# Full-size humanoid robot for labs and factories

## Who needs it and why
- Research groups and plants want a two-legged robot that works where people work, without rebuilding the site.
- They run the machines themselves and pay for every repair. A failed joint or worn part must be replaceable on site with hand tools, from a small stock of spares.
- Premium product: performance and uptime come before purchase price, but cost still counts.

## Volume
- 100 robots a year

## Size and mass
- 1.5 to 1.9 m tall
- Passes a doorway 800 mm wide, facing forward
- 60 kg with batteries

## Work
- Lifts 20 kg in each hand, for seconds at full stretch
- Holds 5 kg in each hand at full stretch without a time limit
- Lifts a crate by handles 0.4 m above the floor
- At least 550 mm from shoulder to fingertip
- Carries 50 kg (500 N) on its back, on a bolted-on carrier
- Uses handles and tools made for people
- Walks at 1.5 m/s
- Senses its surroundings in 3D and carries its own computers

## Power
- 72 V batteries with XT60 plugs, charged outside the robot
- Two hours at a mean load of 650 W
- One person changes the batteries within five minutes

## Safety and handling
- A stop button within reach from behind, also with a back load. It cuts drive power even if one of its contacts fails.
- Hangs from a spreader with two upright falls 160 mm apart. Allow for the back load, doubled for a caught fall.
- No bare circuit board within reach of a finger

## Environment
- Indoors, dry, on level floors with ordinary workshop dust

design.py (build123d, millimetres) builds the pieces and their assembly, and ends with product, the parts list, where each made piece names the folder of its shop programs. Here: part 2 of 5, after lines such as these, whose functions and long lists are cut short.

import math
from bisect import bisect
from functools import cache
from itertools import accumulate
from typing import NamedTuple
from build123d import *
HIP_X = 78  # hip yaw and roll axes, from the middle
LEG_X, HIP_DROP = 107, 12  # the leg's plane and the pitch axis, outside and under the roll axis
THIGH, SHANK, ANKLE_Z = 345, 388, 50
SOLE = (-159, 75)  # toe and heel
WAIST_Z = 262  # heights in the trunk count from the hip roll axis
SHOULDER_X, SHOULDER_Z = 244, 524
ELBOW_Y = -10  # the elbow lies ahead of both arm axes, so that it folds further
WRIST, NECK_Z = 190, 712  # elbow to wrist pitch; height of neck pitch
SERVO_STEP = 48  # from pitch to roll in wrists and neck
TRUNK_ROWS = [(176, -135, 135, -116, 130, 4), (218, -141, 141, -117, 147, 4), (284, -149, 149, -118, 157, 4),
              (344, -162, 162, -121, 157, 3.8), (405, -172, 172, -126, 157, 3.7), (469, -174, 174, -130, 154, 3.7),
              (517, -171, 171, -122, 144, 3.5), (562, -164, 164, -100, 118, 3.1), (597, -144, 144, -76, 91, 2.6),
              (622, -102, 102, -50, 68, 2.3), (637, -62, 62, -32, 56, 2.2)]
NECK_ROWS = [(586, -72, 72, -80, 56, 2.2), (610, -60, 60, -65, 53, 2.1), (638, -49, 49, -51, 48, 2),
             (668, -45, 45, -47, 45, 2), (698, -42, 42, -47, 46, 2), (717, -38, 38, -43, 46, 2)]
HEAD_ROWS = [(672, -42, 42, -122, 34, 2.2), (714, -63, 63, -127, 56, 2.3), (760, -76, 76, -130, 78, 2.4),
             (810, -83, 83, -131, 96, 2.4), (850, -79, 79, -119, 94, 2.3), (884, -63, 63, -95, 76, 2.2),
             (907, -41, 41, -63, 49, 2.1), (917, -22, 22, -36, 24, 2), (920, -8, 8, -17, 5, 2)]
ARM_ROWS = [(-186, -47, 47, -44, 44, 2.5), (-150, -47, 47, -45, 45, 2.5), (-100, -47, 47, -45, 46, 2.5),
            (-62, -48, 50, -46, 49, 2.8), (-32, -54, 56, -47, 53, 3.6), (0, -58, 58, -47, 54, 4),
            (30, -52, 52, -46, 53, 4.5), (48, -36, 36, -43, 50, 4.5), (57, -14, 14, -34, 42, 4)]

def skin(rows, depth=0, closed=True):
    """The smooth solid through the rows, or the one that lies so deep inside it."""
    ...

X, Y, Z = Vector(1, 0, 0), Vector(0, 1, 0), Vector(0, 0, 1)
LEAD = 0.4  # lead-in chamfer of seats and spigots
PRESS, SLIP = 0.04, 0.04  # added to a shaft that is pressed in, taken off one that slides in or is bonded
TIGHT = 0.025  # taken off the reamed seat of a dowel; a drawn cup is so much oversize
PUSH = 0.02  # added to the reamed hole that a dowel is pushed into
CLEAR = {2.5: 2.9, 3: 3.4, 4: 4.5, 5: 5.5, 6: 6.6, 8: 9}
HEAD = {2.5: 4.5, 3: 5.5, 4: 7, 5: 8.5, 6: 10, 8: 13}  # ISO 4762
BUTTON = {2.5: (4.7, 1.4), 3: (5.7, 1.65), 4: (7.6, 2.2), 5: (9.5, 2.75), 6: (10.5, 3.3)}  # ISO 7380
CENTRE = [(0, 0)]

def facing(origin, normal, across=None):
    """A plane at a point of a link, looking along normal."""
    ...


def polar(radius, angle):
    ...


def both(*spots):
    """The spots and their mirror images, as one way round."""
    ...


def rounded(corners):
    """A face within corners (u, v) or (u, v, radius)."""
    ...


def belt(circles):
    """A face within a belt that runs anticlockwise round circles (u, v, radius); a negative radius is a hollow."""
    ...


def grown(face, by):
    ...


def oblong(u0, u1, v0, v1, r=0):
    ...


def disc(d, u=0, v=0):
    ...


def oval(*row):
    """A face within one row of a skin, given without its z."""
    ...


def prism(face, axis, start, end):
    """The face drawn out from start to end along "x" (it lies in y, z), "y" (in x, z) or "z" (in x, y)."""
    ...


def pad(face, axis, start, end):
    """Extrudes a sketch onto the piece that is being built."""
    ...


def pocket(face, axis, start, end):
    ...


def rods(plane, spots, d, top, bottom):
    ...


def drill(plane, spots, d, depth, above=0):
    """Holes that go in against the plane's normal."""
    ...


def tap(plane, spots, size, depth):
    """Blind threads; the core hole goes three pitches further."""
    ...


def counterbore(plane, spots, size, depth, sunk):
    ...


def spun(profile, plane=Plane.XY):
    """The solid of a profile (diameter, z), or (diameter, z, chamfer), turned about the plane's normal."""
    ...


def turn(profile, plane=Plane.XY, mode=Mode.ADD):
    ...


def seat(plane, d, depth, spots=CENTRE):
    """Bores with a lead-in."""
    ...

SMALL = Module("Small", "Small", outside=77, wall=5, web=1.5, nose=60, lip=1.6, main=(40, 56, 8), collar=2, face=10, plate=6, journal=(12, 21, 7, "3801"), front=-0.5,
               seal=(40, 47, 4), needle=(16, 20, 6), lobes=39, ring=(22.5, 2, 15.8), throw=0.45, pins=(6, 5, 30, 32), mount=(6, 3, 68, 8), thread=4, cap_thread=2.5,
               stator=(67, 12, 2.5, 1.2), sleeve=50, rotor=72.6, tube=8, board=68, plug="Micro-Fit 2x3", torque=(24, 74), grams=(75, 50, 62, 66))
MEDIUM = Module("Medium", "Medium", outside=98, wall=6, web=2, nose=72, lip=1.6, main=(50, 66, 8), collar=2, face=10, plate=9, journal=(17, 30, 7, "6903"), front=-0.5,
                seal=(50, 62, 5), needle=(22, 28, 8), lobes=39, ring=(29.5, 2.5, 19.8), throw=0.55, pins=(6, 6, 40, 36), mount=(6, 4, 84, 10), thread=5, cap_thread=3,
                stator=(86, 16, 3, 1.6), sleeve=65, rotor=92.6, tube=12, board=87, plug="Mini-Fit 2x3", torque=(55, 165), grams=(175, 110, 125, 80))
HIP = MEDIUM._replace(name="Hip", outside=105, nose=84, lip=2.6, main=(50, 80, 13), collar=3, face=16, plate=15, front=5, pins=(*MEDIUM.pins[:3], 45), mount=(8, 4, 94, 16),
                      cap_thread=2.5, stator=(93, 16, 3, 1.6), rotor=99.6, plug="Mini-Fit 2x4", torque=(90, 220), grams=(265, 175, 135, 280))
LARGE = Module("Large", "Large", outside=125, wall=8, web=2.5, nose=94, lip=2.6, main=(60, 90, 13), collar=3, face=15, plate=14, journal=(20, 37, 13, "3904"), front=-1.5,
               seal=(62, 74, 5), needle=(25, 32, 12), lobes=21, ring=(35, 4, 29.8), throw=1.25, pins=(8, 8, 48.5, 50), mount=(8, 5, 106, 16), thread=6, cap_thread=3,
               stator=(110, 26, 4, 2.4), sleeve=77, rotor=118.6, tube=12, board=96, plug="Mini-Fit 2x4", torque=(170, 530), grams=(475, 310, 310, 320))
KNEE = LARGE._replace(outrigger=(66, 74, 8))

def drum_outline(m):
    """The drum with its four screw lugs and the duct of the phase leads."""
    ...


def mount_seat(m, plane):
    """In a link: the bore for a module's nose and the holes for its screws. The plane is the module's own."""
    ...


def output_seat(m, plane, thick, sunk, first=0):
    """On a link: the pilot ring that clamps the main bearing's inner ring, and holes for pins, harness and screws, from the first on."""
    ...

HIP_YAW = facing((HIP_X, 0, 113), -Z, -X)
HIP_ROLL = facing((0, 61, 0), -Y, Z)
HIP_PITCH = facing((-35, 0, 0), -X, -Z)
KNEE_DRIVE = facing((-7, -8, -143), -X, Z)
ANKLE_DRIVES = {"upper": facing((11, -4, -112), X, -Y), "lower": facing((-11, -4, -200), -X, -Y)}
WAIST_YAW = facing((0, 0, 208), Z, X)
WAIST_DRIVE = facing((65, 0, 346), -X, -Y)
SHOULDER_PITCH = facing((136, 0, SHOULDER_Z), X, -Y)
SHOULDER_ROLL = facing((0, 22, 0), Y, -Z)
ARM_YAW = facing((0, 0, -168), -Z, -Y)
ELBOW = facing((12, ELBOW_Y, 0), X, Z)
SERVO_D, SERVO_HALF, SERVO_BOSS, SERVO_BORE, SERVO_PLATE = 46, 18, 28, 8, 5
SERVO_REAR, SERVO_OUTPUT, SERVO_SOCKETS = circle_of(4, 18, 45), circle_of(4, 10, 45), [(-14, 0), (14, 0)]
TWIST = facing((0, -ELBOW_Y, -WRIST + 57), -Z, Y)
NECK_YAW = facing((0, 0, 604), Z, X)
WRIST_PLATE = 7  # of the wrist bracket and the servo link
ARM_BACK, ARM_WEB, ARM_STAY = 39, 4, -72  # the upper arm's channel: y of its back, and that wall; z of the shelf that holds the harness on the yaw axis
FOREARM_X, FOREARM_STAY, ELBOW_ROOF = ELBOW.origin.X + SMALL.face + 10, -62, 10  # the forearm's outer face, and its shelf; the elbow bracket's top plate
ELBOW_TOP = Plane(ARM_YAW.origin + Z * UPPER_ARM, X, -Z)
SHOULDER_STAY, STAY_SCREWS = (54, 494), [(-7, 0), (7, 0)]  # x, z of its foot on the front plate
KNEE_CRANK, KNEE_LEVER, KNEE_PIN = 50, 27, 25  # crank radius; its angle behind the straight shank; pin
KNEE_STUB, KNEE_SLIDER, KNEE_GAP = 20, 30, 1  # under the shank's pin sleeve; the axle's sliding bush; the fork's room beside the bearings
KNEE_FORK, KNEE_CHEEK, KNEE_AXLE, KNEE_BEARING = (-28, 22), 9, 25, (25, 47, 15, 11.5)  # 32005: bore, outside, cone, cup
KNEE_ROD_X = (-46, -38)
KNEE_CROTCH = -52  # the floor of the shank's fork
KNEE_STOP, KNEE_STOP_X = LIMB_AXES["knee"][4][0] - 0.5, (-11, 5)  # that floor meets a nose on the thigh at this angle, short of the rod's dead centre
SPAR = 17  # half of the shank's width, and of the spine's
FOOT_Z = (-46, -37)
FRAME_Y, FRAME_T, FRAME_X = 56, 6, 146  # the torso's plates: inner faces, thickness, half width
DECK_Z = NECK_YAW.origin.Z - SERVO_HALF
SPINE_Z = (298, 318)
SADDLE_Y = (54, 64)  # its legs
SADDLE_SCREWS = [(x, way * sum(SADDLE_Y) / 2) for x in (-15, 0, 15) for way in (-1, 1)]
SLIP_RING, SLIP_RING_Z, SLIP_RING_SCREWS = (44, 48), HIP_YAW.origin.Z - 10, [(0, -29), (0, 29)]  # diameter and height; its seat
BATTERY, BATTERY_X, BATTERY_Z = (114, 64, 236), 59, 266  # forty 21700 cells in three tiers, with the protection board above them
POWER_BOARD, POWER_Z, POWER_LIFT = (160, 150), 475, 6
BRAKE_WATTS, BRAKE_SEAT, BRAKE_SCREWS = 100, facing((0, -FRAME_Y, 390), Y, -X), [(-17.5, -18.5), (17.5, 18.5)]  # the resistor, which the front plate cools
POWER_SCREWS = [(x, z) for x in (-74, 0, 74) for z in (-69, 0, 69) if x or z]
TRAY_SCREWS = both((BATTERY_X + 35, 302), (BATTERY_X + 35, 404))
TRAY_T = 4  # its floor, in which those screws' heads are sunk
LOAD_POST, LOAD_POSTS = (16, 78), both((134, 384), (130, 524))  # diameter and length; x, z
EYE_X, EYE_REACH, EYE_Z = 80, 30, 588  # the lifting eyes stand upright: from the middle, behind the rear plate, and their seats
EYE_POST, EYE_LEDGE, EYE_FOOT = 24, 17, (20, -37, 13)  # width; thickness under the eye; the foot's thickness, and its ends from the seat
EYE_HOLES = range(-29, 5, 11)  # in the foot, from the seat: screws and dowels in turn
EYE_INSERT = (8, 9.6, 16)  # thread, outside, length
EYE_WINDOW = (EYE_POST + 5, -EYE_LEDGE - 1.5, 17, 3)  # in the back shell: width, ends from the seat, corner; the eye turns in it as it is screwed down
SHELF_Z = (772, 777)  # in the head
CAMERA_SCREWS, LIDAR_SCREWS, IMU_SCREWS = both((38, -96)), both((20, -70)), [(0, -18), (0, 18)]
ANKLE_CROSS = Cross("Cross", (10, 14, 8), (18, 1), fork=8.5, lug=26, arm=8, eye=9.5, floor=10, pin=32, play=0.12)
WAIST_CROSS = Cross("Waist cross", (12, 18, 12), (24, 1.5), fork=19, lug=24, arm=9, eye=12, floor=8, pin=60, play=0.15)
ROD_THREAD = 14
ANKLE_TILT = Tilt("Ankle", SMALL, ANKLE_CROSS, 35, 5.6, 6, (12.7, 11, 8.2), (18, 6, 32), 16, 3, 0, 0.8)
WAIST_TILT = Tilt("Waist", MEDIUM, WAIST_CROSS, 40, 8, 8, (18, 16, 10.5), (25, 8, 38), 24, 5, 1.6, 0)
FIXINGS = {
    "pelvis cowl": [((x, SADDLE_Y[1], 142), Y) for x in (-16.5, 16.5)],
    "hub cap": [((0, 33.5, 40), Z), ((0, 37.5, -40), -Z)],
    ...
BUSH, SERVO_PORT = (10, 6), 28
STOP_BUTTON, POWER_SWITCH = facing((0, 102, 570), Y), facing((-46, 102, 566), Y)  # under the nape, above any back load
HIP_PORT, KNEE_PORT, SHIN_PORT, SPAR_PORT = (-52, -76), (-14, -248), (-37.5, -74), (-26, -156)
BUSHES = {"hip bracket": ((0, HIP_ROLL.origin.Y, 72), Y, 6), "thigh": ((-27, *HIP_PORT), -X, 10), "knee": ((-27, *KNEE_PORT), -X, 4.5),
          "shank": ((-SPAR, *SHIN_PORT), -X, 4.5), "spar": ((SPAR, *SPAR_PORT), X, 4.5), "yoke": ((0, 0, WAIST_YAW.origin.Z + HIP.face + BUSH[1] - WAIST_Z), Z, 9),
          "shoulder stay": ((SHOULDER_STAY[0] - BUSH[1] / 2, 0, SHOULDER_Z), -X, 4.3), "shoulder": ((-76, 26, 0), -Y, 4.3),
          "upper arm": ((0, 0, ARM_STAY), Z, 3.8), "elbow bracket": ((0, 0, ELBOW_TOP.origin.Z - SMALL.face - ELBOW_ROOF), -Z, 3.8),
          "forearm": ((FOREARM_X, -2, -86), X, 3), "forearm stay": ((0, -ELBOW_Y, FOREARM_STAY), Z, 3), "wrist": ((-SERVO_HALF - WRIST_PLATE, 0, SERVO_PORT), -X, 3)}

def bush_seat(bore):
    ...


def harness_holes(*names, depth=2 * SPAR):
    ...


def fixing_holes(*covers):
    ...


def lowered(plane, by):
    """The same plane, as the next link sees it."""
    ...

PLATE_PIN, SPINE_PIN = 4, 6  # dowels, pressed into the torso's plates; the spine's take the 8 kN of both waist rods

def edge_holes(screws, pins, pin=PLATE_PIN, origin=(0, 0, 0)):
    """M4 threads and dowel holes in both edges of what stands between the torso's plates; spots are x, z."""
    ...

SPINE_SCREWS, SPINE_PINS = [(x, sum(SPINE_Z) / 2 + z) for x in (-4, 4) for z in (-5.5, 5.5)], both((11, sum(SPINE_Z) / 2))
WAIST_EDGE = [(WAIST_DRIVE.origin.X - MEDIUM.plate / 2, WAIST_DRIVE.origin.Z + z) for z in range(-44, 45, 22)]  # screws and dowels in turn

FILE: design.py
SHOULDER_EDGE = [(SHOULDER_PITCH.origin.X + MEDIUM.plate / 2, SHOULDER_Z + z) for z in range(-36, 13, 12)]
DECK_SCREWS, DECK_PINS = both((22, DECK_Z - 4)), both((13, DECK_Z - 4))
COMPUTER_SCREWS = [(132, 366), (132, 454)]
PLATE_SCREWS = SPINE_SCREWS + DECK_SCREWS + both(*WAIST_EDGE[::2], *SHOULDER_EDGE[::2], *COMPUTER_SCREWS)
PLATE_PINS = {SPINE_PIN: SPINE_PINS, PLATE_PIN: DECK_PINS + both(*WAIST_EDGE[1::2], *SHOULDER_EDGE[1::2])}
EYE_POST_SCREWS, EYE_POST_PINS = (both(*((EYE_X, EYE_Z + z) for z in heights)) for heights in (EYE_HOLES[::2], EYE_HOLES[1::2]))


# ---------------------------------------------------------------- pelvis, waist and torso frame
def make_pelvis_plate():
    top, y = HIP_YAW.origin.Z, SADDLE_Y[1] - 9
    with BuildPart() as plate:
        pad(belt([(HIP_X, 0, 54), (18, y, 10), (-18, y, 10), (-HIP_X, 0, 54), (-18, -y, 10), (18, -y, 10)]), "z", top - HIP.plate, top)
        for x in (-HIP_X, HIP_X):
            mount_seat(HIP, facing((x, 0, top), -Z))
            pocket(oblong(math.copysign(126.5, x), 2 * x, -y, y), "z", top - HIP.plate, top - HIP.plate + 3)  # room for the thigh when the leg is spread
        pocket(oblong(-24, 24, -46, 46, 9), "z", SLIP_RING_Z, top)
        counterbore(facing((0, 0, top - HIP.plate), -Z), SADDLE_SCREWS, 5, HIP.plate, HIP.plate - 8)
        drill(Plane.XY.offset(SLIP_RING_Z), SLIP_RING_SCREWS, 3, HIP.plate)
    return plate.part


def make_waist_saddle():
    foot, under, y = HIP_YAW.origin.Z, WAIST_YAW.origin.Z, SADDLE_Y[1] - 4
    with BuildPart() as saddle:
        pad(belt([(0, 0, 53), (19, y, 4), (-19, y, 4), (0, 0, 53), (-19, -y, 4), (19, -y, 4)]), "z", under, under + HIP.plate)
        for way in (1, -1):
            pad(oblong(-22, 22, foot, under), "y", way * SADDLE_Y[0], way * SADDLE_Y[1])
            for (x, y, z), _ in FIXINGS["pelvis cowl"]:
                drill(facing((x, way * y, z), Y * way), CENTRE, 3, SADDLE_Y[1] - SADDLE_Y[0])
        pocket(oblong(-11, 11, foot + 22, under - 14, 7), "y", -SADDLE_Y[1], SADDLE_Y[1])
        mount_seat(HIP, WAIST_YAW)
        tap(facing((0, 0, foot), -Z), SADDLE_SCREWS, 5, 13)
    return saddle.part


def cross_lugs(t, floor):
    """On foot and waist yoke: two lugs for the cross's roll pins, the rear one with the anchor of the rods."""
    c, back = t.cross, t.lever + t.thread + 2
    pad(oblong(-c.eye, c.eye, -c.end, -c.lug, 1), "z", floor, c.eye)
    pad(rounded(both((c.eye, c.lug), (t.anchor, c.lug + 3), (t.anchor, back, 2))), "z", floor, c.eye)
    for y, way in ((-c.end, -Y), (back, Y)):
        seat(facing((0, y, 0), way), c.bore, abs(y))  # a shouldered mandrel sets each cup's depth
    for way in (1, -1):
        drill(facing((way * t.anchor, t.lever, 0), X * way), CENTRE, t.thread, t.anchor)


def make_waist_yoke():
    plane = lowered(WAIST_YAW, Z * WAIST_Z)
    floor = plane.origin.Z + HIP.face
    with BuildPart() as yoke:
        pad(belt([(0, 0, 32), (22, 48, 4), (-22, 48, 4), (0, 0, 32), (-10, -34, 4), (10, -34, 4)]), "z", floor, floor + 9)
        cross_lugs(WAIST_TILT, floor + 9)
        for way in (1, -1):  # room for the spine when the trunk leans back and aside
            pocket(rounded([(way * 12, WAIST_CROSS.eye), (way * 36, 1), (way * 36, 20), (way * 12, 20)]), "y", 0, FRAME_Y)
        output_seat(HIP, plane, 9, 5)
    return yoke.part


def make_cross(c):
    wide, long, pin = c.fork - c.washer[1] - c.play, c.lug - c.washer[1] - c.play, c.cup[0]
    half = [(c.arm, -long, 1), (c.arm, -c.arm, 5.2), (wide, -c.arm, 1), (wide, c.arm, 1), (c.arm, c.arm, 5.2), (c.arm, long, 1)]
    with BuildPart() as cross:
        pad(rounded(both(*half)) if wide > c.arm else oblong(-wide, wide, -long, long, 1), "z", -c.arm, c.arm)
        for way in (1, -1):
            seat(facing((way * wide, 0, 0), X * way), pin - TIGHT, wide + 1)
            seat(facing((0, way * long, 0), Y * way), pin - TIGHT, long - c.floor)
    return cross.part


def cross_fork(c, z, crotch, half):
    """In shank and spine: the gap and the bearing seats for the cross's pitch pin."""
    pocket(oblong(-c.fork, c.fork, z - 30, z + crotch, 8.2), "y", -40, 40)
    for way in (1, -1):
        seat(facing((way * half, 0, z), X * way), c.bore, half)


def make_spine():
    (low, top), c = SPINE_Z, WAIST_CROSS
    half, r = c.fork + c.cup[2] + 0.5, c.eye + 1
    with BuildPart() as spine:
        pad(rounded(both((r, WAIST_Z - r, r), (r, low, 11), (FRAME_Y, low), (FRAME_Y, top))), "x", -half, half)
        keep(rounded(both((half, WAIST_Z - r), (half, WAIST_Z + 19, 14), (SPAR, low - 3, 8.5), (SPAR, top))), "y")
        cross_fork(c, WAIST_Z, 23, half)
        edge_holes(SPINE_SCREWS, SPINE_PINS, SPINE_PIN)
        tap(Plane.XY.offset(top), IMU_SCREWS, 3, 7)
        drill(Plane.YZ.offset(SPAR), both((0, low + 10), (35, low + 10)), 12, 2 * SPAR)
        harness_holes("spine")
    return spine.part


def make_waist_bulkhead():
    with BuildPart() as bulkhead:
        pad(oblong(-FRAME_Y, FRAME_Y, -52, 52), "x", -MEDIUM.plate, 0)
        mount_seat(MEDIUM, lowered(WAIST_DRIVE, WAIST_DRIVE.origin))
        edge_holes(WAIST_EDGE[::2], WAIST_EDGE[1::2], origin=WAIST_DRIVE.origin)
    return bulkhead.part


def make_shoulder_bulkhead():
    with BuildPart() as bulkhead:
        pad(rounded(both((30, -52, 20), (FRAME_Y, -44), (FRAME_Y, 22), (26, 50, 30))), "x", 0, MEDIUM.plate)
        mount_seat(MEDIUM, lowered(SHOULDER_PITCH, SHOULDER_PITCH.origin))
        edge_holes(SHOULDER_EDGE[::2], SHOULDER_EDGE[1::2], origin=SHOULDER_PITCH.origin)
    return bulkhead.part


def servo_seat(plane, thick=SERVO_PLATE, sunk=True, blends=0):
    """In a link: screw holes for a servo's back, and the window for its plugs and bore, which goes on through blends so high behind the plate."""
    back = facing(plane.origin - plane.z_dir * (SERVO_HALF + thick), -plane.z_dir, plane.x_dir)
    drill(back, SERVO_REAR, CLEAR[3], thick)
    if sunk:
        drill(back, SERVO_REAR, HEAD[3] + 1, thick - 2)
    add(back.location * prism(oblong(-18, 18, -7, 7, 3.5), "z", -thick, blends), mode=Mode.SUBTRACT)


def servo_horn(plane, thick=SERVO_PLATE):
    """In a link: holes for a servo's output."""
    top = plane.offset(SERVO_HALF + thick)
    counterbore(top, SERVO_OUTPUT, 3, thick, thick - 2)
    drill(top, CENTRE, SERVO_BORE + 3, thick)  # on the output's pilot


def make_neck_deck():
    with BuildPart() as deck:
        pad(rounded(both((28, -FRAME_Y), (28, 4, 9), (60, 4, 8), (60, 22, 8), (28, 22, 9), (28, FRAME_Y))), "z", DECK_Z - 8, DECK_Z)
        servo_seat(NECK_YAW, 8)
        edge_holes(DECK_SCREWS, DECK_PINS)
        drill(Plane.XY.offset(DECK_Z), [(0, -38), (0, 38)], 22, 8)
        drill(Plane.XY.offset(DECK_Z), [at[:2] for at, _ in FIXINGS["neck sleeve"]], 3, 8)
    return deck.part


def make_torso_plate(rear):
    """Drawn flat: its y is the height in the trunk."""
    face, covers = Plane.XY.offset(FRAME_T), ("back", "battery door") if rear else ("chest", "belly")
    windows = [oblong(-48, 48, 322, 396 if rear else 366, 12)] + [oblong(s * 74, s * 112, 316, 392, 12) for s in (1, -1)]
    if rear:
        windows += [oblong(-66, 66, 416, 530, 12)] + [oblong(s * 85, s * 116, 420, 534, 12) for s in (1, -1)]
        outline = both((133, 290, 3), (133, 344, 9), (FRAME_X, 360, 9), (FRAME_X, 546, 6), (100, 572, 12), (92, 602, 12), (68, 602, 12), (60, DECK_Z, 6))
    else:
        outline = both((124, 290, 3), (124, 338, 9), (FRAME_X, 360, 9), (FRAME_X, 546, 6), (34, DECK_Z, 9))
        windows += [oblong(-120, 120, 414, 487, 14), rounded(both((124, 501, 10), (124, 526, 10), (30, 562, 14)))]
    with BuildPart() as plate:
        pad(rounded(outline), "z", 0, FRAME_T)
        for window in windows:
            pocket(window, "z", 0, FRAME_T)
        drill(face, PLATE_SCREWS, CLEAR[4], FRAME_T)
        for d, spots in PLATE_PINS.items():
            seat(face, d - TIGHT, FRAME_T, spots)
        drill(face, [(at[0], at[2]) for cover in covers for at, _ in FIXINGS[cover]], 3, FRAME_T)
        if rear:
            drill(face, [(x, POWER_Z + z) for x, z in POWER_SCREWS], 3, FRAME_T)
            drill(face, TRAY_SCREWS, 4, FRAME_T)
            drill(face, [(at.origin.X, at.origin.Z) for at in (STOP_BUTTON, POWER_SWITCH)], 12, FRAME_T)
            drill(face, EYE_POST_SCREWS, CLEAR[6], FRAME_T)
            seat(face, PLATE_PIN - TIGHT, FRAME_T, EYE_POST_PINS)
            for x, z in LOAD_POSTS:
                turn([(0, 0), (13.6, 0), (CLEAR[6], 3.5), (CLEAR[6], FRAME_T), (0, FRAME_T)], Plane((x, z, 0)), Mode.SUBTRACT)
        else:
            drill(face, [(-x, BRAKE_SEAT.origin.Z + z) for x, z in BRAKE_SCREWS], 4, FRAME_T)
            drill(face, both(*((SHOULDER_STAY[0] + x, SHOULDER_STAY[1]) for x, _ in STAY_SCREWS)), 3, FRAME_T)
    return plate.part


def make_load_post():
    """Four stand on the rear plate and pass the back shell without touching it. The carrier of a back load, or the parking stand, bolts to them."""
    d, long = LOAD_POST
    with BuildPart() as post:
        pad(disc(d), "z", 0, long)
        for end in (facing((0, 0, 0), -Z), Plane.XY.offset(long)):
            tap(end, CENTRE, 6, ROD_THREAD + 2)
    return post.part


def make_eye_post():
    """Its ledge carries an upright lifting eye, which one of a spreader's two parallel falls takes. The seat is faced to suit, so that the ring stands fore and aft."""
    (foot, low, high), half = EYE_FOOT, EYE_POST / 2
    end, slope = EYE_REACH + half, EYE_REACH - half  # the slope fills the back shell's window ahead of the eye
    with BuildPart() as post:
        pad(rounded([(0, low), (foot, low, 3), (foot, -EYE_LEDGE, 4.5), (end, -EYE_LEDGE, 3), (end, 0), (slope, 0, 4.5), (slope - high, high), (0, high)]), "x", -half, half)
        drill(Plane.XY, [(0, EYE_REACH)], EYE_INSERT[1], EYE_LEDGE)
        tap(Plane.XZ, [(0, z) for z in EYE_HOLES[::2]], 6, 12)
        seat(Plane.XZ, PLATE_PIN + PUSH, FRAME_T + 1, [(0, z) for z in EYE_HOLES[1::2]])
    return post.part


# ---------------------------------------------------------------- cranks and rods
def make_tilt_crank(t):
    m = t.module
    with BuildPart() as crank:
        pad(belt([(0, 0, m.main[0] / 2 + 3), (-t.lever, 0, t.thread + 2)]), "z", m.face, m.face + t.crank - t.boss)
        pad(disc(2 * t.thread, -t.lever), "z", m.face, m.face + t.crank)
        output_seat(m, Plane.XY, t.crank, t.crank - m.thread + 1)  # the rod sweeps over the sunk heads
        drill(Plane.XY.offset(m.face + t.crank), [(-t.lever, 0)], t.thread, t.crank)
    return crank.part


def make_push_rod(t, length):
    with BuildPart() as rod:
        pad(disc(t.thread + 4), "z", 0, length)
        for end in (facing((0, 0, 0), -Z), Plane.XY.offset(length)):
            tap(end, CENTRE, t.thread, ROD_THREAD)
    return rod.part


def make_rod_spacer(t):
    """Its wide foot spreads the rod's overhung load over the anchor."""
    bore, foot = t.thread + 0.1, 2 * t.thread
    with BuildPart() as spacer:
        turn([(bore, 0), (foot, 0), (foot, 0.8), (t.ball[2] + 0.5, t.spacer), (bore, t.spacer)])
    return spacer.part


def make_rod_end(t):
    """The bolt lies along x, the stud along -z."""
    with BuildPart() as eye:
        pad(disc(t.eye[0]), "x", -t.eye[1] / 2, t.eye[1] / 2)
        chamfer(eye.edges().filter_by(GeomType.CIRCLE), 0.6)
        pad(disc(t.thread), "z", -t.eye[2], 0.55 - t.eye[0] / 2)
        pad(disc(t.thread - 1), "z", -t.eye[2], 0)
        Sphere(t.ball[0] / 2 + 0.05, mode=Mode.SUBTRACT)
    return eye.part


def make_rod_end_ball(t):
    with BuildPart() as ball:
        Sphere(t.ball[0] / 2, rotation=(0, 90, 0))
        pad(disc(t.ball[2]), "x", -t.ball[1] / 2, t.ball[1] / 2)
        pocket(disc(t.thread), "x", -t.ball[0], t.ball[0])
        Box(t.ball[1], 2 * t.ball[0], 2 * t.ball[0], mode=Mode.INTERSECT)
    return ball.part


def make_nut(size, flats, high):
    with BuildPart() as nut:
        with BuildSketch():
            RegularPolygon(flats / 2, 6, major_radius=False)
            Circle(size / 2, mode=Mode.SUBTRACT)
        extrude(amount=high)
    return nut.part


KNEE_PIN_Z = (0.9, KNEE_FORK[0] - KNEE_CHEEK - KNEE_ROD_X[0] + 0.2)  # shoulder and end


def knee_pin(plane, d):
    """The pin for one eye of the knee rod, on a crank's face."""
    shoulder, end = KNEE_PIN_Z
    turn([(0, 0), (KNEE_PIN + 4, 0), (KNEE_PIN + 4, shoulder), (d - SLIP, shoulder), (d - SLIP, end, LEAD), (0, end)], plane)
    tap(plane.offset(end), CENTRE, 4, 8)


def make_pin_sleeve():
    """The steel journal on the shank's aluminium pin, which is renewed with the bush."""
    long = KNEE_PIN_Z[1] - KNEE_PIN_Z[0]
    with BuildPart() as sleeve:
        turn([(KNEE_STUB, 0, LEAD), (KNEE_PIN - SLIP, 0), (KNEE_PIN - SLIP, long, LEAD), (KNEE_STUB, long)])
    return sleeve.part


LEVER = polar(KNEE_CRANK, KNEE_LEVER - 90)  # y, z of the crank pins from their axes


KNEE_ARM = (KNEE.tip + 0.5, KNEE_DRIVE.origin.X - KNEE_FORK[0] + KNEE_CHEEK)  # z of both faces of the crank's arm


def make_knee_crank(stock=0):
    """Its hub is the outrigger's raceway; with stock on hub and pilot, as it goes to be hardened and ground."""
    (under, top), hub, pilot, m = KNEE_ARM, KNEE.outrigger[0] + 2 * stock, KNEE.pilot - 2 * stock, KNEE
    with BuildPart() as crank:
        pad(belt([(0, 0, m.outrigger[0] / 2 + 1), (KNEE_CRANK, 0, 15.5)]), "z", under, top)
        turn([(0, m.face), (pilot, m.face), (pilot, m.main[2], LEAD), (hub, m.main[2], LEAD), (hub, under), (0, under)])
        output_seat(m, Plane.XY, top - m.face, 6)
        drill(Plane.XY.offset(top), CENTRE, 32, top - m.face)
        knee_pin(Plane((KNEE_CRANK, 0, top)), KNEE_PIN)
    return crank.part


KNEE_ROD = math.hypot(THIGH + KNEE_DRIVE.origin.Z, KNEE_DRIVE.origin.Y)


def make_knee_rod():
    """Its arm is 50 at most, 21 with the knee straight and 17 in the deepest squat, where 530 N m would push with 31 kN; it buckles at 52.
    The driver holds it to 18 kN, which the crank's two bearings bear: that is 530 N m from 12 to 119 degrees, and 310 at 135."""
    thick, eye, neck = KNEE_ROD_X[1] - KNEE_ROD_X[0], 18.5, [(30, -42, -30), (KNEE_ROD - 30, -42, -30)]
    with BuildPart() as rod:
        pad(belt([(0, 0, eye), *neck, (KNEE_ROD, 0, eye), *((u, -v, r) for u, v, r in neck[::-1])]), "z", 0, thick)
        for x in (0, KNEE_ROD):
            seat(Plane((x, 0, thick)), KNEE_PIN + 3, thick)
    return rod.part


def make_knee_axle():
    d, long = KNEE_AXLE - 0.02, KNEE_FORK[1] - KNEE_FORK[0] + 2 * KNEE_CHEEK - 1
    with BuildPart() as axle:
        turn([(19, 0), (31, 0, LEAD), (31, 2.5), (d, 2.5), (d, long, 1), (6, long), (6, long - 10), (19, long - 10)])
    return axle.part


def make_axle_bush():
    """It slides in the outer cheek, so that the axle's screw clamps cones and spacer to the inner one and doesn't bend the fork."""
    with BuildPart() as bush:
        turn([(KNEE_AXLE, 0, LEAD), (KNEE_SLIDER - 0.02, 0, LEAD), (KNEE_SLIDER - 0.02, KNEE_CHEEK + 3), (7, KNEE_CHEEK + 3),
              (7, KNEE_CHEEK), (KNEE_AXLE, KNEE_CHEEK)])
    return bush.part


def make_knee_spacer():
    """Between the cones; it is faced to suit its pair, for 0.03 of preload."""
    long = KNEE_FORK[1] - KNEE_FORK[0] - 2 * KNEE_BEARING[2]
    with BuildPart() as spacer:
        turn([(KNEE_AXLE + 0.1, 0, LEAD), (KNEE_SLIDER, 0), (KNEE_SLIDER, long), (KNEE_AXLE + 0.1, long, LEAD)])
    return spacer.part


# ---------------------------------------------------------------- leg frames
HIP_WEB = 15  # bracket and block carry the pitch torque across their plates


def make_hip_bracket():
    yaw, back = lowered(HIP_YAW, X * HIP_X), HIP_ROLL.origin.Y
    top = yaw.origin.Z - HIP.face
    with BuildPart() as bracket:
        pad(rounded([(-31, -31, 31), (31, -31, 31), (31, 18, 20), (16, 34, 10), (16, back), (-44, back), (-44, 30, 10), (-31, 8, 20)]), "z", top - HIP_WEB, top)
        pocket(oblong(15, 60, 40, top - 9, 10.2), "y", -40, back)  # room for the thigh when the leg is spread
        pad(rounded([(-53, -53, 53), (53, -53, 53), (53, 21, 50), (37, 45, 20), (16, 57, 14), (16, top), (-44, top), (-44, 44, 60), (-53, 18, 53)]),
            "y", back - HIP.plate, back)
        pad(oblong(-44, 16, 30, top), "y", 37, back)  # haunch
        pocket(disc(HIP.mount[2] + 10), "y", 0, back - HIP.plate)
        output_seat(HIP, yaw, HIP_WEB, HIP_WEB - 4)
        mount_seat(HIP, HIP_ROLL)
        harness_holes("hip bracket", "hip")
    return bracket.part


def make_hip_block():
    pitch, rear = lowered(HIP_PITCH, (-LEG_X, 0, HIP_DROP)), HIP_ROLL.origin.Y - HIP.face
    face = pitch.origin.X - LARGE.face
    with BuildPart() as block:
        pad(rounded([(-40, -40, 34), (face - 15, -40), (face - 15, 22), (face - 21, 22, 11), (16, 40, 20), (-40, 40, 34)]), "y", rear - HIP_WEB, rear)
        pad(rounded([(-34, -46, 34), (rear, -46), (rear, 22), (-34, 22, 34)]), "x", face - 15, face - 5)
        pad(disc(68, 0, -HIP_DROP), "x", face - 5, face)
        output_seat(HIP, HIP_ROLL, HIP_WEB, HIP_WEB - 4)
        output_seat(LARGE, pitch, 15, 9)
        fixing_holes("hub cap")
    return block.part


HIP_PLATE = [(0, 0, 60), (-53, -77, 8), (48, -70, 6)]


def make_thigh_frame():
    hip, (web, y, z), boss = HIP_PITCH.origin.X, KNEE_DRIVE.origin, KNEE_FORK[1] - 1
    inner = KNEE_FORK[0] + 1
    beam = [(-29, -THIGH - 29, 28), (29, -THIGH - 29, 28), (29, -THIGH + 14, 20), (20, -THIGH + 44, 30), (20, -256, 40)]
    saddle = [(62, -80, 4), (62, -55, 3), (34, -57, 20), (0, -70, 68), (-34, -57, 20), (-68, -55, 3)]
    stop = [Vector(u, KNEE_CROTCH).rotate(Axis.Z, KNEE_STOP) for u in (-31, -18)]
    nose = [(-29, 20), (-29, 0, 30), *((p.X, p.Y, 1) for p in stop), (-20, -29, 11), (0, -29), (0, 20)]  # about the knee's axis
    with BuildPart() as frame:
        pad(belt([HIP_PLATE[0], (-54, -70, 6), HIP_PLATE[2]]), "x", hip - LARGE.plate, hip)
        pad(rounded([(-68, -181, 4), (-56, -181, 4), (-56, -76, 16), (62, -76, 4), *saddle[1:]]), "x", hip, inner)  # step and rib
        pad(rounded([(-29, -300, 40), *beam, (52, -176, 40), (52, -100, 20), *saddle, (-68, -187, 30)]), "x", inner, web)
        pad(rounded([(-29, -300, 40), *beam, (37.6, -212, 5), (-46, -212, 5)]), "x", web, boss)
        pad(Pos(0, -THIGH) * rounded(nose), "x", *KNEE_STOP_X)
        pocket(rounded([(-15, -310, 9), (13, -310, 9), (15, -220, 9), (-29, -220, 9), (-19, -266, 30)]), "x", inner + BUSH[1], boss)
        pocket(rounded([(-56, -84, 12), (70, -84), (70, -208), (-20, -208, 30), (-56, -181, 20)]), "x", inner, web - LARGE.plate)  # round the crank's hub
        mount_seat(LARGE, HIP_PITCH)
        mount_seat(LARGE, KNEE_DRIVE)
        drill(KNEE_DRIVE.offset(LARGE.plate), LARGE.mount_spots, 11, 0, above=web - LARGE.plate - hip)  # the rib makes way for the driver
        for x, way in ((inner, -X), (boss, X)):
            seat(facing((x, 0, -THIGH), way), KNEE_BEARING[1] - PRESS, KNEE_BEARING[2] - 1)
        pocket(disc(KNEE_BEARING[1] - 5, 0, -THIGH), "x", inner, boss)
        fixing_holes("thigh front", "outer thigh", "inner thigh", "knee cap")
        pocket(belt([(*HIP_PORT, 9), (HIP_PORT[0] + 8, HIP_PORT[1] - 16, 9)]), "x", hip - LARGE.plate, inner)  # the hip loop comes in here
        harness_holes("thigh", "knee")
    return frame.part


def make_shank_frame():
    (left, right), crotch = KNEE_FORK, KNEE_CROTCH
    cheek, lever = [(0, 0, 24), (-27, crotch - 4, 3), (11, crotch - 4, 3)], (*LEVER, 15.5)
    spar = rounded([(-12, -SHANK - 12, 12), (12, -SHANK - 12, 12), (12, -262, 30), (43, -232, 20), (43, -90, 20), (13.5, crotch - 7, 12),
                    (14.8, crotch), (-30, crotch), (-30, crotch - 10, 10.2), (-49, crotch - 14), (-49, -212, 30), (-30, -264, 60), (-12, -SHANK + 50, 60)])
    lever_cheek = belt([*cheek[:2], lever])
    with BuildPart() as frame:
        pad(spar, "x", -SPAR, SPAR)
        pad(lever_cheek, "x", left - KNEE_CHEEK, left)
        add(prism(spar, "x", left, -SPAR) & prism(lever_cheek, "x", left, -SPAR))
        pad(belt(cheek), "x", left, right + KNEE_CHEEK)
        pocket(oblong(left, right + KNEE_GAP, crotch, 50, 8.2), "y", -50, 50)
        knee_pin(facing((left - KNEE_CHEEK, *LEVER), -X), KNEE_STUB)
        seat(facing((right + KNEE_CHEEK, 0, 0), X), KNEE_SLIDER, KNEE_CHEEK)
        drill(facing((left, 0, 0), X), CENTRE, KNEE_AXLE, KNEE_CHEEK)
        drill(facing((left - KNEE_CHEEK, 0, 0), -X), CENTRE, 32, 2.5)
        for plane in ANKLE_DRIVES.values():
            add(plane.location * prism(grown(drum_outline(SMALL), 0.8), "z", -2 * SPAR, 0), mode=Mode.SUBTRACT)
            mount_seat(SMALL, plane)
        harness_holes("spar", "shank")
        pocket(rounded([(-6, -352, 5.5), (6, -352, 5.5), (6, -300, 5.5), (-14, -300, 5.5)]), "x", -SPAR, SPAR)
        pocket(rounded([(-16, -294, 5.5), (6, -294, 5.5), (6, -264, 5.5), (-23, -264, 5.5)]), "x", -SPAR, SPAR)
        drill(Plane.YZ.offset(SPAR), [(-10, -251), (31, -156)], 15, 2 * SPAR)  # lightening holes
        cross_fork(ANKLE_CROSS, -SHANK, 32, SPAR)
        fixing_holes("shin", "outer calf", "inner calf")
    return frame.part


def make_foot_plate():
    with BuildPart() as foot:
        pad(oblong(-40, 40, -146, 64, 38), "z", *FOOT_Z)
        for way in (1, -1):
            pocket(oblong(way * 4, way * 29, -132, -44, 7), "z", FOOT_Z[0] + 3, FOOT_Z[1])
        pocket(oblong(-20, 20, -20, 20, 9), "z", FOOT_Z[0] + 3, FOOT_Z[1])
        cross_lugs(ANKLE_TILT, FOOT_Z[1])
        fixing_holes("toe cap", "heel cap")
    return foot.part


def make_sole():
    with BuildPart() as sole:
        pad(oblong(-48, 48, *SOLE, 42), "z", 0, ANKLE_Z + FOOT_Z[0])
    return sole.part


# ---------------------------------------------------------------- arm and neck frames
def make_shoulder_bracket():
    pitch = lowered(SHOULDER_PITCH, (SHOULDER_X, 0, SHOULDER_Z))
    root, near = pitch.origin.X + MEDIUM.face, SHOULDER_ROLL.origin.Y + MEDIUM.face
    with BuildPart() as bracket:
        pad(rounded([(-30, -30, 30), (12, -30, 20), (26, -26), (26, 26), (12, 30, 20), (-30, 30, 30)]), "x", root, root + 10)
        pad(rounded([(root, -26), (-30, -26, 20), (-10, -29, 20), (29, -29, 29), (29, 29, 29), (-10, 29, 20), (-30, 26, 20), (root, 26)]), "y", near, near + 10)
        pad(oblong(root, -64, -26, 26), "y", 26, near)  # haunch
        output_seat(MEDIUM, pitch, 10, 6)
        output_seat(MEDIUM, SHOULDER_ROLL, 10, 6)
        harness_holes("shoulder")
        pocket(oblong(-84, -62, -7, 7, 5.5), "y", near, near + 10)  # the harness goes through, and along the back to the roll axis
        pocket(oblong(-70, 2, -4, 4, 3.5), "y", near + 5, near + 10)
        fixing_holes("shoulder sleeve", "other shoulder sleeve")  # the right arm has this bracket upside down
    return bracket.part


YAW_SEAT = (SMALL.outside + 1.6, 8)  # back-faced through the bore

def make_upper_arm_frame():
    """A channel, open to the front, from the roll module's plate to the yaw module's cage."""
    near, seat_z, roof, half = SHOULDER_ROLL.origin.Y, ARM_YAW.origin.Z, -104, 24
    with BuildPart() as frame:
        pad(rounded(both((half, -60), (half, -48, 12), (49, -26, 30), (49, 49, 49))), "y", near, near + MEDIUM.plate)
        pad(rounded([(ARM_BACK, roof), (ARM_BACK, -41), (near, -41), (near, -51), (12, -51, 10), (-9, ARM_STAY, 6), (-9, roof)]), "x", -half, half)
        pad(rounded(both((22, -ARM_BACK, 22), (43.5, -13), (43.5, 13), (22, ARM_BACK, 12))), "z", seat_z - SMALL.plate, roof)
        for low, top in ((roof, ARM_STAY - BUSH[1]), (ARM_STAY, -55)):
            pocket(oblong(4 - half, half - 4, low, top, 8.2), "y", -50, ARM_BACK - ARM_WEB)
        pocket(oblong(-39.5, 39.5, seat_z, roof - 8, 8.2), "y", -50, 50)  # the cage that the yaw module slides into
        pocket(disc(YAW_SEAT[0]), "z", seat_z, seat_z + YAW_SEAT[1])
        pocket(oblong(-11.5, 11.5, -27, 22, 11), "z", roof - 8, roof)
        mount_seat(MEDIUM, SHOULDER_ROLL)
        drill(ARM_YAW.offset(SMALL.plate), CENTRE, SMALL.nose, SMALL.plate)
        counterbore(ARM_YAW.offset(SMALL.plate), SMALL.mount_spots, SMALL.mount[1], SMALL.plate, SMALL.plate - SMALL.grip)
        fixing_holes("front arm shell", "rear arm shell", "arm panel")
        harness_holes("upper arm", depth=BUSH[1])
    return frame.part


def make_elbow_bracket():
    x, top, r, thick = ELBOW.origin.X, ELBOW_TOP.origin.Z - SMALL.face, 39.5, 9
    outline = rounded([(ELBOW_Y - r, -r, r), (ELBOW_Y + r, -r, r), (ELBOW_Y + r, 24, 30), (23, 46, 20), (23, top), (-23, top), (-23, 43, 12), (ELBOW_Y - r, 22, 30)])
    with BuildPart() as bracket:
        pad(rounded([(-23, -23, 23), (x, -23), (x, 23), (-23, 23, 23)]), "z", top - ELBOW_ROOF, top)
        pad(outline, "x", x, x + thick)
        pocket(oblong(-60, 60, -60, -12), "x", x + SMALL.plate, x + thick)
        pad(oblong(-23, 23, 34, top), "x", x, x + 16)  # haunch
        output_seat(SMALL, ELBOW_TOP, ELBOW_ROOF, ELBOW_ROOF - 3, first=1)
        mount_seat(SMALL._replace(plate=thick), ELBOW)
    return bracket.part


def make_forearm_frame():
    """A channel, open to the inside, whose flanges run out over the foot."""
    elbow, y, half, web = lowered(ELBOW, Y * ELBOW_Y), TWIST.origin.Y, 23, FOREARM_X - 4
    x, floor = elbow.origin.X + SMALL.face, TWIST.origin.Z + SERVO_HALF
    foot, corner = floor + 8, 5.2
    with BuildPart() as frame:
        pad(rounded([(y - half, floor), (y + half, floor), (y + half, -36, 40), (23, -4, 25), (23, 23, 23), (-23, 23, 23), (-23, -10, 30), (y - half, -44, 40)]), "x", x, FOREARM_X)
        pad(rounded([(x, floor), (x, -38), (x, -43, 8.5), (13, -52, 10), (11, -88, 16), (-16, foot, 8.5), (-19, foot), (-19, floor)]), "y", y - half, y + half)
        pad(rounded([(-25, y - half, 9), (x, y - half), (x, y + half), (-25, y + half, 9)]), "z", floor, foot)
        pocket(oblong(y - half + 3.5, y + half - 3.5, foot, -50, corner), "x", -25, web)
        pad(oblong(y - 8, y + 8, FOREARM_STAY - BUSH[1], FOREARM_STAY), "x", -8, web)  # shelf
        output_seat(SMALL, elbow, FOREARM_X - x, FOREARM_X - x - 3)
        servo_seat(TWIST, foot - floor, sunk=False, blends=corner)
        harness_holes("forearm", "forearm stay", depth=BUSH[1])
        fixing_holes("outer forearm", "inner forearm")
    return frame.part


def make_servo_bracket(reach, wrist=False):
    """From the output of a twist or yaw servo, so far up, to the back of the pitch servo. The wrist's is thicker, and has two gussets."""
    r, thick, half, under = SERVO_D / 2, WRIST_PLATE if wrist else SERVO_PLATE, 17 if wrist else 16, reach - SERVO_PLATE
    back = -SERVO_HALF - thick
    with BuildPart() as bracket:
        pad(rounded([(back, -half), (16, -half, 14), (16, half, 14), (back, half)]), "z", under, reach)
        pad(rounded(both((r, -r, r), (r, 12, 12), (half, 23, 6), (half, reach))), "x", back, -SERVO_HALF)
        if wrist:
            pad(rounded([(-SERVO_HALF, under), (-SERVO_HALF, r + 0.5), (-6, r + 0.5), (3, under - 5), (3, under)]), "y", -half, half)
            pocket(oblong(-SERVO_HALF, 30, 4.5 - half, half - 4.5, 5.2), "z", r, under)
        drill(Plane.XY.offset(reach), SERVO_OUTPUT, CLEAR[3], SERVO_PLATE)
        drill(Plane.XY.offset(reach), CENTRE, SERVO_BORE + 3, SERVO_PLATE)  # on the output's pilot
        servo_seat(facing((0, 0, 0), X), thick)
        drill(facing((back, 0, SERVO_PORT), -X), CENTRE, bush_seat(BUSHES["wrist"][2]), thick)
    return bracket.part


def make_servo_link():
    """From the output of a pitch servo to the back of the roll servo. A saddle between the two servos ties both plates together."""
    r, far, low = SERVO_D / 2, SERVO_HALF + WRIST_PLATE, -36
    with BuildPart() as link:
        pad(rounded([(-15, 15, 15), (-15, -14, 14), (0, low, 8), (far, low), (far, -r), (19, -18, 8.5), (15, -4, 10), (15, 15, 15)]), "x", SERVO_HALF, far)
        pad(rounded([(-r, -SERVO_STEP - r, r), (r, -SERVO_STEP - r, r), (r, -r), (-4, -r, 10), (-r, -32, 12)]), "y", SERVO_HALF, far)
        pad(oblong(4, SERVO_HALF, low, -r), "y", 6, SERVO_HALF)
        pocket(disc(SERVO_D + 1, 0, -SERVO_STEP), "y", -r, SERVO_HALF)
        servo_horn(facing((0, 0, 0), X), WRIST_PLATE)
        servo_seat(facing((0, 0, -SERVO_STEP), -Y), WRIST_PLATE)
    return link.part


def make_shoulder_stay():
    """It holds the shoulder's harness on the pitch axis, well behind the module."""
    z, half = SHOULDER_STAY[1], BUSH[1] / 2
    with BuildPart() as stay:
        pad(oblong(-11, 11, z - 7, z + 7, 3), "y", -FRAME_Y, 2 - FRAME_Y)
        pad(belt([(0, SHOULDER_Z, 8), (2 - FRAME_Y, z + 5, 2), (2 - FRAME_Y, z - 5, 2)]), "x", -half, half)
        pocket(disc(BUSH[0], 0, SHOULDER_Z), "x", -half, half)
        drill(facing((0, 2 - FRAME_Y, z), Y), STAY_SCREWS, CLEAR[3], 2)
    return stay.part


PALM_Z, PALM_SCREWS = -31, [(x, y) for x in (-8, 8) for y in (-8, 8)]


def make_hand_bracket():
    front = -SERVO_HALF - SERVO_PLATE
    with BuildPart() as bracket:
        pad(rounded(both((15, PALM_Z), (15, 15, 15))), "y", front, -SERVO_HALF)
        pad(rounded(both((15, front), (15, 15, 6))), "z", PALM_Z, PALM_Z + SERVO_PLATE)
        servo_horn(facing((0, 0, 0), -Y))
        counterbore(Plane.XY.offset(PALM_Z + SERVO_PLATE), PALM_SCREWS, 3, SERVO_PLATE, 3)
    return bracket.part


def make_head_frame():
    roll, front = NECK_Z + SERVO_STEP, -SERVO_HALF - 6
    with BuildPart() as frame:
        pad(rounded(both((15, roll - 16, 12), (45, SHELF_Z[0]), (45, 840, 8))), "y", front, -SERVO_HALF)
        pad(rounded(both((45, -104, 6), (45, front))), "z", *SHELF_Z)
        pocket(oblong(-24, 24, 788, 822, 8), "y", front, 0)
        pocket(oblong(-30, 30, -58, -34, 8), "z", *SHELF_Z)
        servo_horn(facing((0, 0, roll), -Y), 6)
        drill(Plane.XY.offset(SHELF_Z[1]), CAMERA_SCREWS + LIDAR_SCREWS, CLEAR[3], 5)
        drill(Plane.XZ.offset(-front), [(at[0], at[2]) for at, _ in FIXINGS["crown"] + FIXINGS["nape"]], 3, 6)
        fixing_holes("helmet")
    return frame.part


# ---------------------------------------------------------------- covers, cut from the skin
WALL, MOULDED_WALL = 2.2, 2.5
SEAM, POST_D, POST_SEAT, FAR = 0.6, 10, 2, 300


@cache
def hollowed(rows, covers, closed, bosses):
    """A skin as a shell, with its bosses, and a post and a screw well at each fixing of these covers."""
    planes = [facing(at, way) for cover in covers for at, way in FIXINGS[cover]]
    room = skin(rows, WALL, closed).cut(*bosses, *(post for p in planes for post in rods(p, CENTRE, POST_D, FAR / 2, 0)))
    wells = [spun([(0, -1), (CLEAR[3], -1), (CLEAR[3], POST_SEAT), (6.5, POST_SEAT), (6.5, FAR / 2), (0, FAR / 2)], p) for p in planes]
    return skin(rows).cut(room).cut(*wells)


def shell(rows, *covers, closed=True, bosses=()):
    add(hollowed(tuple(rows), covers, closed, tuple(bosses)))


def keep(face, axis, start=-FAR, end=FAR):
    add(prism(face, axis, start, end), mode=Mode.INTERSECT)


def trim(face, axis, start=-FAR, end=FAR):
    pocket(face, axis, start, end)


def layer(rows, outer, inner, region):
    """What lies in the region between two depths under the skin."""
    return Part() + (region & skin(rows, outer)) - skin(rows, inner)


TRIM_MAGNET = (6, 5)
MAGNET_SEAT = POST_SEAT + BUTTON[3][1]


def pegs(cover):
    """Of the trim that hides this cover's screws: each reaches down a well, where its magnet holds on the screw's head"""
    return [drafted(facing(at, way), TRIM_MAGNET[0], MAGNET_SEAT + TRIM_MAGNET[1]) for at, way in FIXINGS[cover]]


def recess(rows, depth, *regions):
    add([region - skin(rows, depth) for region in regions], mode=Mode.SUBTRACT)


# Trunk: four moulded shells that part at y = 0. Outlines are x, z as seen from the front, or y, z as seen from the side.
DRAFT, OVERRUN = math.tan(math.radians(1)), 34  # each half's surface is widest so far beyond the parting, which gives its sides draft
FRONT_ROWS = [(z, x0, x1, y0, 2 * OVERRUN - y0, 1.08 * n) for z, x0, x1, y0, _, n in TRUNK_ROWS]
REAR_ROWS = [(z, x0, x1, -2 * OVERRUN - y1, y1, 1.02 * n) for z, x0, x1, _, y1, n in TRUNK_ROWS]
MOULDED_HOLE = 3.6  # for M3, ISO 273 coarse: it takes up the scatter of the shrinkage
SEAM_Z = 334  # in the sides, between the upper and the lower shells
BELLY_EDGE = both((FAR, 100), (FAR, SEAM_Z), (156, SEAM_Z, 20), (128, 366, 60), (100, 408, 50), (44, 437, 110))
CHEST_INSET = both((0, 340, 200), (64, 349, 10), (92, 399, 6), (42, 426, 100))
BREAST_PLATE = both((0, 466, 90), (134, 504, 8), (122, 570, 10), (72, 592, 8), (44, 574, 40))
ARMHOLE_TRIM = [(-4, 454), (-46, 466, 40), (-84, 528, 50), (-58, 582, 30), (-4, 590)]
BELLY_TAB = (55, 247)
BREAST_PAD = [(135, 520, 2), (143, 520, 2), (134, 560, 2), (127, 562, 2)]
COLLAR_GROOVES = [((85, 608), (110, 598)), ((100, 589), (124, 578))]
VENT_PANEL = both((0, 363), (53, 365, 8), (50, 446, 10), (0, 448))  # it stands a little proud, round the vents
DOOR = both((FAR, 100), (FAR, SEAM_Z), (134, SEAM_Z, 10), (119, 350, 10), (119, 506, 12), (96, 544, 12))  # it bares the packs, and their plugs above them
ARMHOLE, SLEEVE_D = 114, 111
# Holes that take the gates away: two behind the plates held by magnets, and the stop button's
GATE_HOLES = {"chest": (facing((0, -123, 510), -Y), 6), "belly": (facing((0, -123, 385), -Y), 6), "back": (STOP_BUTTON, 16.2)}
DOOR_PAD = facing((0, 159, 375), Y)  # a raised thumb pad, which takes the gate
VENTS = range(374, 432, 8)  # the perforation by the fans, as slots that open to the parting
# The edges of vents and arches lean 3 degrees or more to the pull, since the mould's halves shut on each other along them.
VENT = (22, 4.6, 2.2)  # length; width at the parting and at the end
HIP_ARCH = both((92, 160), (68, 228, 12), (0, 232))


def drafted(plane, d, start=0):
    """A post or well that widens toward the skin."""
    return spun([(0, start), (d, start), (d + 2 * DRAFT * 100, start + 100), (0, start + 100)], plane)


def belly_tab(way):
    x, z = BELLY_TAB
    return prism(oblong(way * x - 4, way * x + 4, z - 13, z + 13, 3), "y", -FAR, 0)


@cache
def trunk_form(cover):
    """A trunk shell's outside, solid: the skin with its screw wells, grooves, raised panels and the beds of its insets."""
    rows, front = FRONT_ROWS if cover in ("chest", "belly") else REAR_ROWS, lambda face: prism(face, "y", -FAR, 10)
    holes = [drafted(facing(at, way), 6.5, POST_SEAT) for at, way in FIXINGS[cover]] + [drafted(STOP_BUTTON, 39), drafted(POWER_SWITCH, 25)] * (cover == "back")
    beds = {"chest": [front(rounded(BREAST_PLATE)), *(front(rounded([(s * 134, 384), (s * 156, 356), (s * FAR, 356), (s * FAR, 359), (s * 157, 359), (s * 136, 386)])) for s in (1, -1))],
            "belly": [front(rounded(CHEST_INSET)), belly_tab(1), belly_tab(-1), *(front(oblong(s * 140, s * FAR, z, z + 2)) for z in (262, 292) for s in (1, -1))]}
    beds["chest"] += [front(belt([(s * x, z, 1.2) for x, z in ends])) for ends in COLLAR_GROOVES for s in (1, -1)]
    panels = [prism(rounded(VENT_PANEL), "x", s * 140, s * FAR) for s in (1, -1)]
    raised = {"chest": [*panels, *(front(rounded([(s * x, z, r) for x, z, r in BREAST_PAD])) for s in (1, -1))], "back": panels}
    body = skin(rows) + spun([(0, 0), (24, 0), (32, -3.5), (0, -3.5)], DOOR_PAD) if cover == "battery door" else skin(rows)
    for region in raised.get(cover, ()):
        body += region & skin(rows, -0.8)
    return body.cut(*(bed - skin(rows, 0.8) for bed in beds.get(cover, ())), *holes)


def trunk_shell(cover, *bosses):
    way, planes = FIXINGS[cover][0][1].Y, [facing(at, way) for at, way in FIXINGS[cover]]
    room = skin(REAR_ROWS if way > 0 else FRONT_ROWS, MOULDED_WALL, False).cut(*bosses, *(drafted(plane, POST_D) for plane in planes))
    add(trunk_form(cover).cut(room))
    keep(oblong(way * SEAM / 2, way * FAR, 100, 700), "x")
    add([rod for plane in planes for rod in rods(plane, CENTRE, MOULDED_HOLE, POST_SEAT, 0)], mode=Mode.SUBTRACT)


def side_windows(way):
    """Armhole and vents of chest (-1) or back (1)."""
    long, mouth, end = VENT
    return [disc(ARMHOLE, 0, SHOULDER_Z), *(rounded([(0, z - mouth / 2), (way * long, z - end / 2, 1), (way * long, z + end / 2, 1), (0, z + mouth / 2)]) for z in VENTS)]


def upper_openings(way):
    add([prism(window, "x", -FAR, FAR) for window in side_windows(way)], mode=Mode.SUBTRACT)
    if way < 0:
        trim(rounded(both((58, 0), (50, -76, 44))), "z", 590, 700)  # neckline


def make_chest():
    with BuildPart() as chest:
        trunk_shell("chest")
        trim(grown(rounded(BELLY_EDGE), SEAM), "y")
        upper_openings(-1)
    return chest.part


def make_breast_plate():
    with BuildPart() as plate:
        add(layer(FRONT_ROWS, -2.5, 0.6, prism(grown(rounded(BREAST_PLATE), -0.2), "y", -FAR, -20)))
        add([peg & skin(FRONT_ROWS) for peg in pegs("chest")])
    return plate.part


def make_armhole_trim():
    with BuildPart() as crescent:
        add(layer(FRONT_ROWS, -1.6, -0.15, prism(rounded(ARMHOLE_TRIM), "x", 100, FAR)))
        trim(disc(ARMHOLE, 0, SHOULDER_Z), "x")
    return crescent.part


def make_belly():
    with BuildPart() as belly:
        trunk_shell("belly")
        keep(rounded(BELLY_EDGE), "y")
        trim(rounded(HIP_ARCH), "x")
    return belly.part


def make_belly_tab():
    with BuildPart() as tab:
        add(layer(FRONT_ROWS, -1.2, 0.6, belly_tab(1)))
    return tab.part


def make_chest_inset():
    with BuildPart() as panel:
        add(layer(FRONT_ROWS, -4, 0.6, prism(grown(rounded(CHEST_INSET), -0.2), "y", -FAR, 0)))
        recess(FRONT_ROWS, -1.2, prism(grown(rounded(CHEST_INSET), -5.5), "y", -FAR, 0))
        add([peg & skin(FRONT_ROWS) for peg in pegs("belly")])
    return panel.part


def eye_window(x):
    """Round an eye post; it widens toward the core"""
    wide, low, high, corner = EYE_WINDOW
    outline = lambda y, by: Pos(x, y, EYE_Z) * Plane.XZ.location * oblong(-wide / 2 - by, wide / 2 + by, low - by, high + by, corner + by).outer_wire()
    return Solid.make_loft([outline(FRAME_Y + 60, 0), outline(FRAME_Y, 60 * DRAFT)], ruled=True)


def make_back():
    with BuildPart() as back:
        trunk_shell("back", drafted(STOP_BUTTON, 43, -3), drafted(POWER_SWITCH, 29, -3))  # the switches' sunk seats
        drill(POWER_SWITCH, CENTRE, GATE_HOLES["back"][1], 3)
        add([drafted(facing((x, 150, z), -Y), LOAD_POST[0] + 0.5) for x, z in LOAD_POSTS], mode=Mode.SUBTRACT)
        add([eye_window(x) for x in (EYE_X, -EYE_X)], mode=Mode.SUBTRACT)
        trim(grown(rounded(DOOR), SEAM), "y")
        upper_openings(1)
        trim(oval(-58.5, 58.5, -120, 52, 2.2), "z", 630, 700)  # leaves a land round the neck
    return back.part


def make_battery_door():
    y = FRAME_Y + FRAME_T + TRAY_T + BATTERY[1]
    ribs = [prism(rounded([(y, z - 0.7), (y + 40, z - 1.2), (y + 40, z + 1.2), (y, z + 0.7)]), "x", -70, 70) for z in (320, 450)]  # they hold the packs in
    with BuildPart() as door:
        trunk_shell("battery door", *ribs)
        keep(rounded(DOOR), "y")
        turn([(0, -MOULDED_WALL), (22, -MOULDED_WALL), (30, -6), (0, -6)], DOOR_PAD, Mode.SUBTRACT)
        trim(rounded(HIP_ARCH), "x")
    return door.part


def degated(maker, cover):
    """A shell as moulded, with its gate drilled out."""
    moulding, (plane, d) = maker(), GATE_HOLES[cover]
    with BuildPart() as drilled:
        add(moulding)
        drill(plane, CENTRE, d, 6, above=6)
    return drilled.part


def make_battery_tray():
    """Two pockets that the packs slide into from behind"""
    (w, _, h), y = BATTERY, FRAME_Y + FRAME_T
    with BuildPart() as tray:
        pad(oblong(-BATTERY_X - w / 2 - 3, BATTERY_X + w / 2 + 3, BATTERY_Z - 4, BATTERY_Z + h + 3, 4), "y", y, y + 28)
        for way in (1, -1):
            x = way * BATTERY_X
            pocket(oblong(x - w / 2 - 0.3, x + w / 2 + 0.3, BATTERY_Z, BATTERY_Z + h + 0.5), "y", y + TRAY_T, y + 28)
            pocket(oblong(x - way * 45, x + way * 26, BATTERY_Z + 14, BATTERY_Z + h - 14, 10), "y", y, y + TRAY_T)
        floor = facing((0, y + TRAY_T, 0), Y, -X)
        drill(floor, TRAY_SCREWS, CLEAR[4], TRAY_T)
        drill(floor, TRAY_SCREWS, 9, 2.3)
        pocket(oblong(-9, 9, SPINE_Z[0] - 1, SPINE_Z[1] + 1, 3), "y", y, y + 2.6)  # over the spine's screws
    return tray.part


def make_neck_sleeve():
    with BuildPart() as sleeve:
        shell(NECK_ROWS, "neck sleeve", closed=False)
        recess(NECK_ROWS, 1.2, *(prism(oblong(x - 1, x + 1, 580, 632), "y", -FAR, 0) for x in (-18, 18)))
    return sleeve.part


# Head
BROW = 807
JAW = [(-FAR, 600), (FAR, 600), (FAR, 760), (60, 724, 60), (-30, 716, 40), (-112, 676, 20), (-FAR, 676)]
CHIN, VISOR_Y = [(29, 693, 24), (90, 768)], -84  # the visor's lower edge as seen from the front, and its rear edges
VISOR = prism(rounded(both(*CHIN, (90, BROW))), "y", -FAR, VISOR_Y)
NAPE = [(-100, 660), (FAR, 660), (FAR, BROW), (-44, BROW), (-44, 736, 18), (-100, 684)]
CROWN, EAR, EAR_D, EAR_X = rounded(both((66, BROW + SEAM), (62, 850, 80), (34, 930))), (-14, 809), 56, (75, 86)
# The seam between crown and helmet, as seen from the side; both have a land along it.
TEMPLE = rounded([(-93, 800), (-97, 817, 40), (-66, 900, 75), (34, 907, 65), (59, 861, 20), (61, 817, 70), (58, 800)])
CROWN_RELIEF = rounded([(-95.5, 800), (-95.5, 816), (61, 826), (61, 800)])  # lets the crown slide down


def make_helmet():
    with BuildPart() as helmet:
        boss = (disc(EAR_D + 7, *EAR) - oblong(-FAR, FAR, 0, BROW + SEAM)).face()  # behind the ear, above the nape
        shell(HEAD_ROWS, bosses=[prism(boss, "x", way * (EAR_X[0] - 2), way * FAR) for way in (1, -1)])
        trim(rounded(JAW), "x")
        add(VISOR, mode=Mode.SUBTRACT)
        trim(rounded([(VISOR_Y, 732), (-98, 722), (-98, 740), (VISOR_Y, 740)]), "x")  # leaves a land under the visor's corners
        trim(grown(CROWN, 0.7), "y")
        trim((oblong(-FAR, FAR, BROW - 3, BROW + FAR) - TEMPLE).face(), "x")
        trim(grown(rounded(NAPE), SEAM), "x")
        for way in (1, -1):
            pocket(disc(EAR_D + 3, *EAR), "x", way * EAR_X[0], way * FAR)
            seats = [at for at, out in FIXINGS["helmet"] if out == X * way]  # both posts stand on the boss, joined by a web
            for face in (*(disc(POST_D, y, z) for _, y, z in seats), belt([(y, z, WALL) for _, y, z in seats])):
                pad(face, "x", seats[0][0], way * EAR_X[0])
        for at, way in FIXINGS["helmet"]:
            counterbore(facing(at, way).offset(40), CENTRE, 3, 40, 40 - POST_SEAT)
    return helmet.part


def make_crown():
    with BuildPart() as crown:
        shell(HEAD_ROWS, "crown")
        add(layer(HEAD_ROWS, -2, 1, prism(oblong(-FAR, -84, BROW, BROW + 6), "x", -FAR, FAR)))  # brow lip
        keep(CROWN, "y")
        for way in (1, -1):
            pocket(TEMPLE, "x", way * 38, way * FAR)
            pocket(CROWN_RELIEF, "x", way * 38, way * FAR)
    return crown.part


def make_visor():
    """Formed from optical sheet, smoke-tinted and clear to the lidar's infrared."""
    with BuildPart() as visor:
        add(layer(HEAD_ROWS, 0, WALL, VISOR))
    return visor.part


def make_nape():
    with BuildPart() as nape:
        shell(HEAD_ROWS, "nape")
        keep(rounded(NAPE), "x")
        trim(rounded(JAW), "x")
        trim(oblong(-FAR, -74, 600, BROW), "x")
        for way in (1, -1):
            pocket(disc(EAR_D + 8, *EAR), "x", way * 60, way * FAR)
    return nape.part


def make_ear():
    high = EAR_X[1] - EAR_X[0]
    with BuildPart() as ear:
        turn([(0, 0), (EAR_D, 0), (EAR_D, high, 2.5), (18, high), (15, high - 1.5), (0, high - 1.5)])
        for (x, y, z), _ in FIXINGS["helmet"][::2]:  # pegs for the magnets
            pad(disc(TRIM_MAGNET[0], y - EAR[0], z - EAR[1]), "z", x + MAGNET_SEAT + TRIM_MAGNET[1] - EAR_X[0], 0)
    return ear.part


# Arms
ARM_FRONT = [(-FAR, -FAR), (0, -FAR), (0, -84, 10), (33, -66), (33, -50), (31, -50), (31, FAR), (-FAR, FAR)]
ARM_PANEL = [(-16, -FAR), (FAR, -FAR), (FAR, -76), (36, -76, 30), (-16, -94, 8)]
FOREARM_INSET = oblong(-4, 18, -142, -52, 10.5)
FOREARM_SEAM = rounded([(5, -70), (-26, -100, 10), (-21, -168, 10), (5, -182)])


def make_shoulder_sleeve():
    root, swing = SHOULDER_PITCH.origin.X + MEDIUM.face - SHOULDER_X + 0.5, belt([(0, 0, 64), (-24, -70, 53)])
    with BuildPart() as sleeve:
        pad(disc(SLEEVE_D), "x", root, -40)
        room = prism(disc(SLEEVE_D - 2 * WALL), "x", root, -42) - prism(grown(swing, 2), "y", -FAR, 24)
        add(room.cut(*(rods(facing(at, way), CENTRE, POST_D, 40, 0)[0] for at, way in FIXINGS["shoulder sleeve"])), mode=Mode.SUBTRACT)
        for at, way in FIXINGS["shoulder sleeve"]:
            counterbore(facing(at, way).offset(30), CENTRE, 3, 30, 30 - POST_SEAT)
        trim(swing, "y")  # room for the arm
    return sleeve.part


def arm_shell():
    shell(ARM_ROWS, "front arm shell", "rear arm shell", "arm panel")


def make_front_arm_shell():
    with BuildPart() as front:
        arm_shell()
        keep(rounded(ARM_FRONT), "x")
        trim(grown(rounded(ARM_PANEL), SEAM), "y")
        recess(ARM_ROWS, 1.2, spun([(91, 10), (96, 10), (96, 60), (91, 60)], Plane.XZ))  # rim of the round shoulder cap
        recess(ARM_ROWS, 1.2, prism(oblong(-36, -16, -16, -14, 0.9), "x", 0, FAR))  # crease that runs back from it
        recess(ARM_ROWS, 1.2, prism(oblong(30, 44, -14, 22, 6), "z", 20, FAR))
        trim(oblong(35, 39, -9, 17, 1.9), "z", 20, FAR)  # vent of the roll module
    return front.part
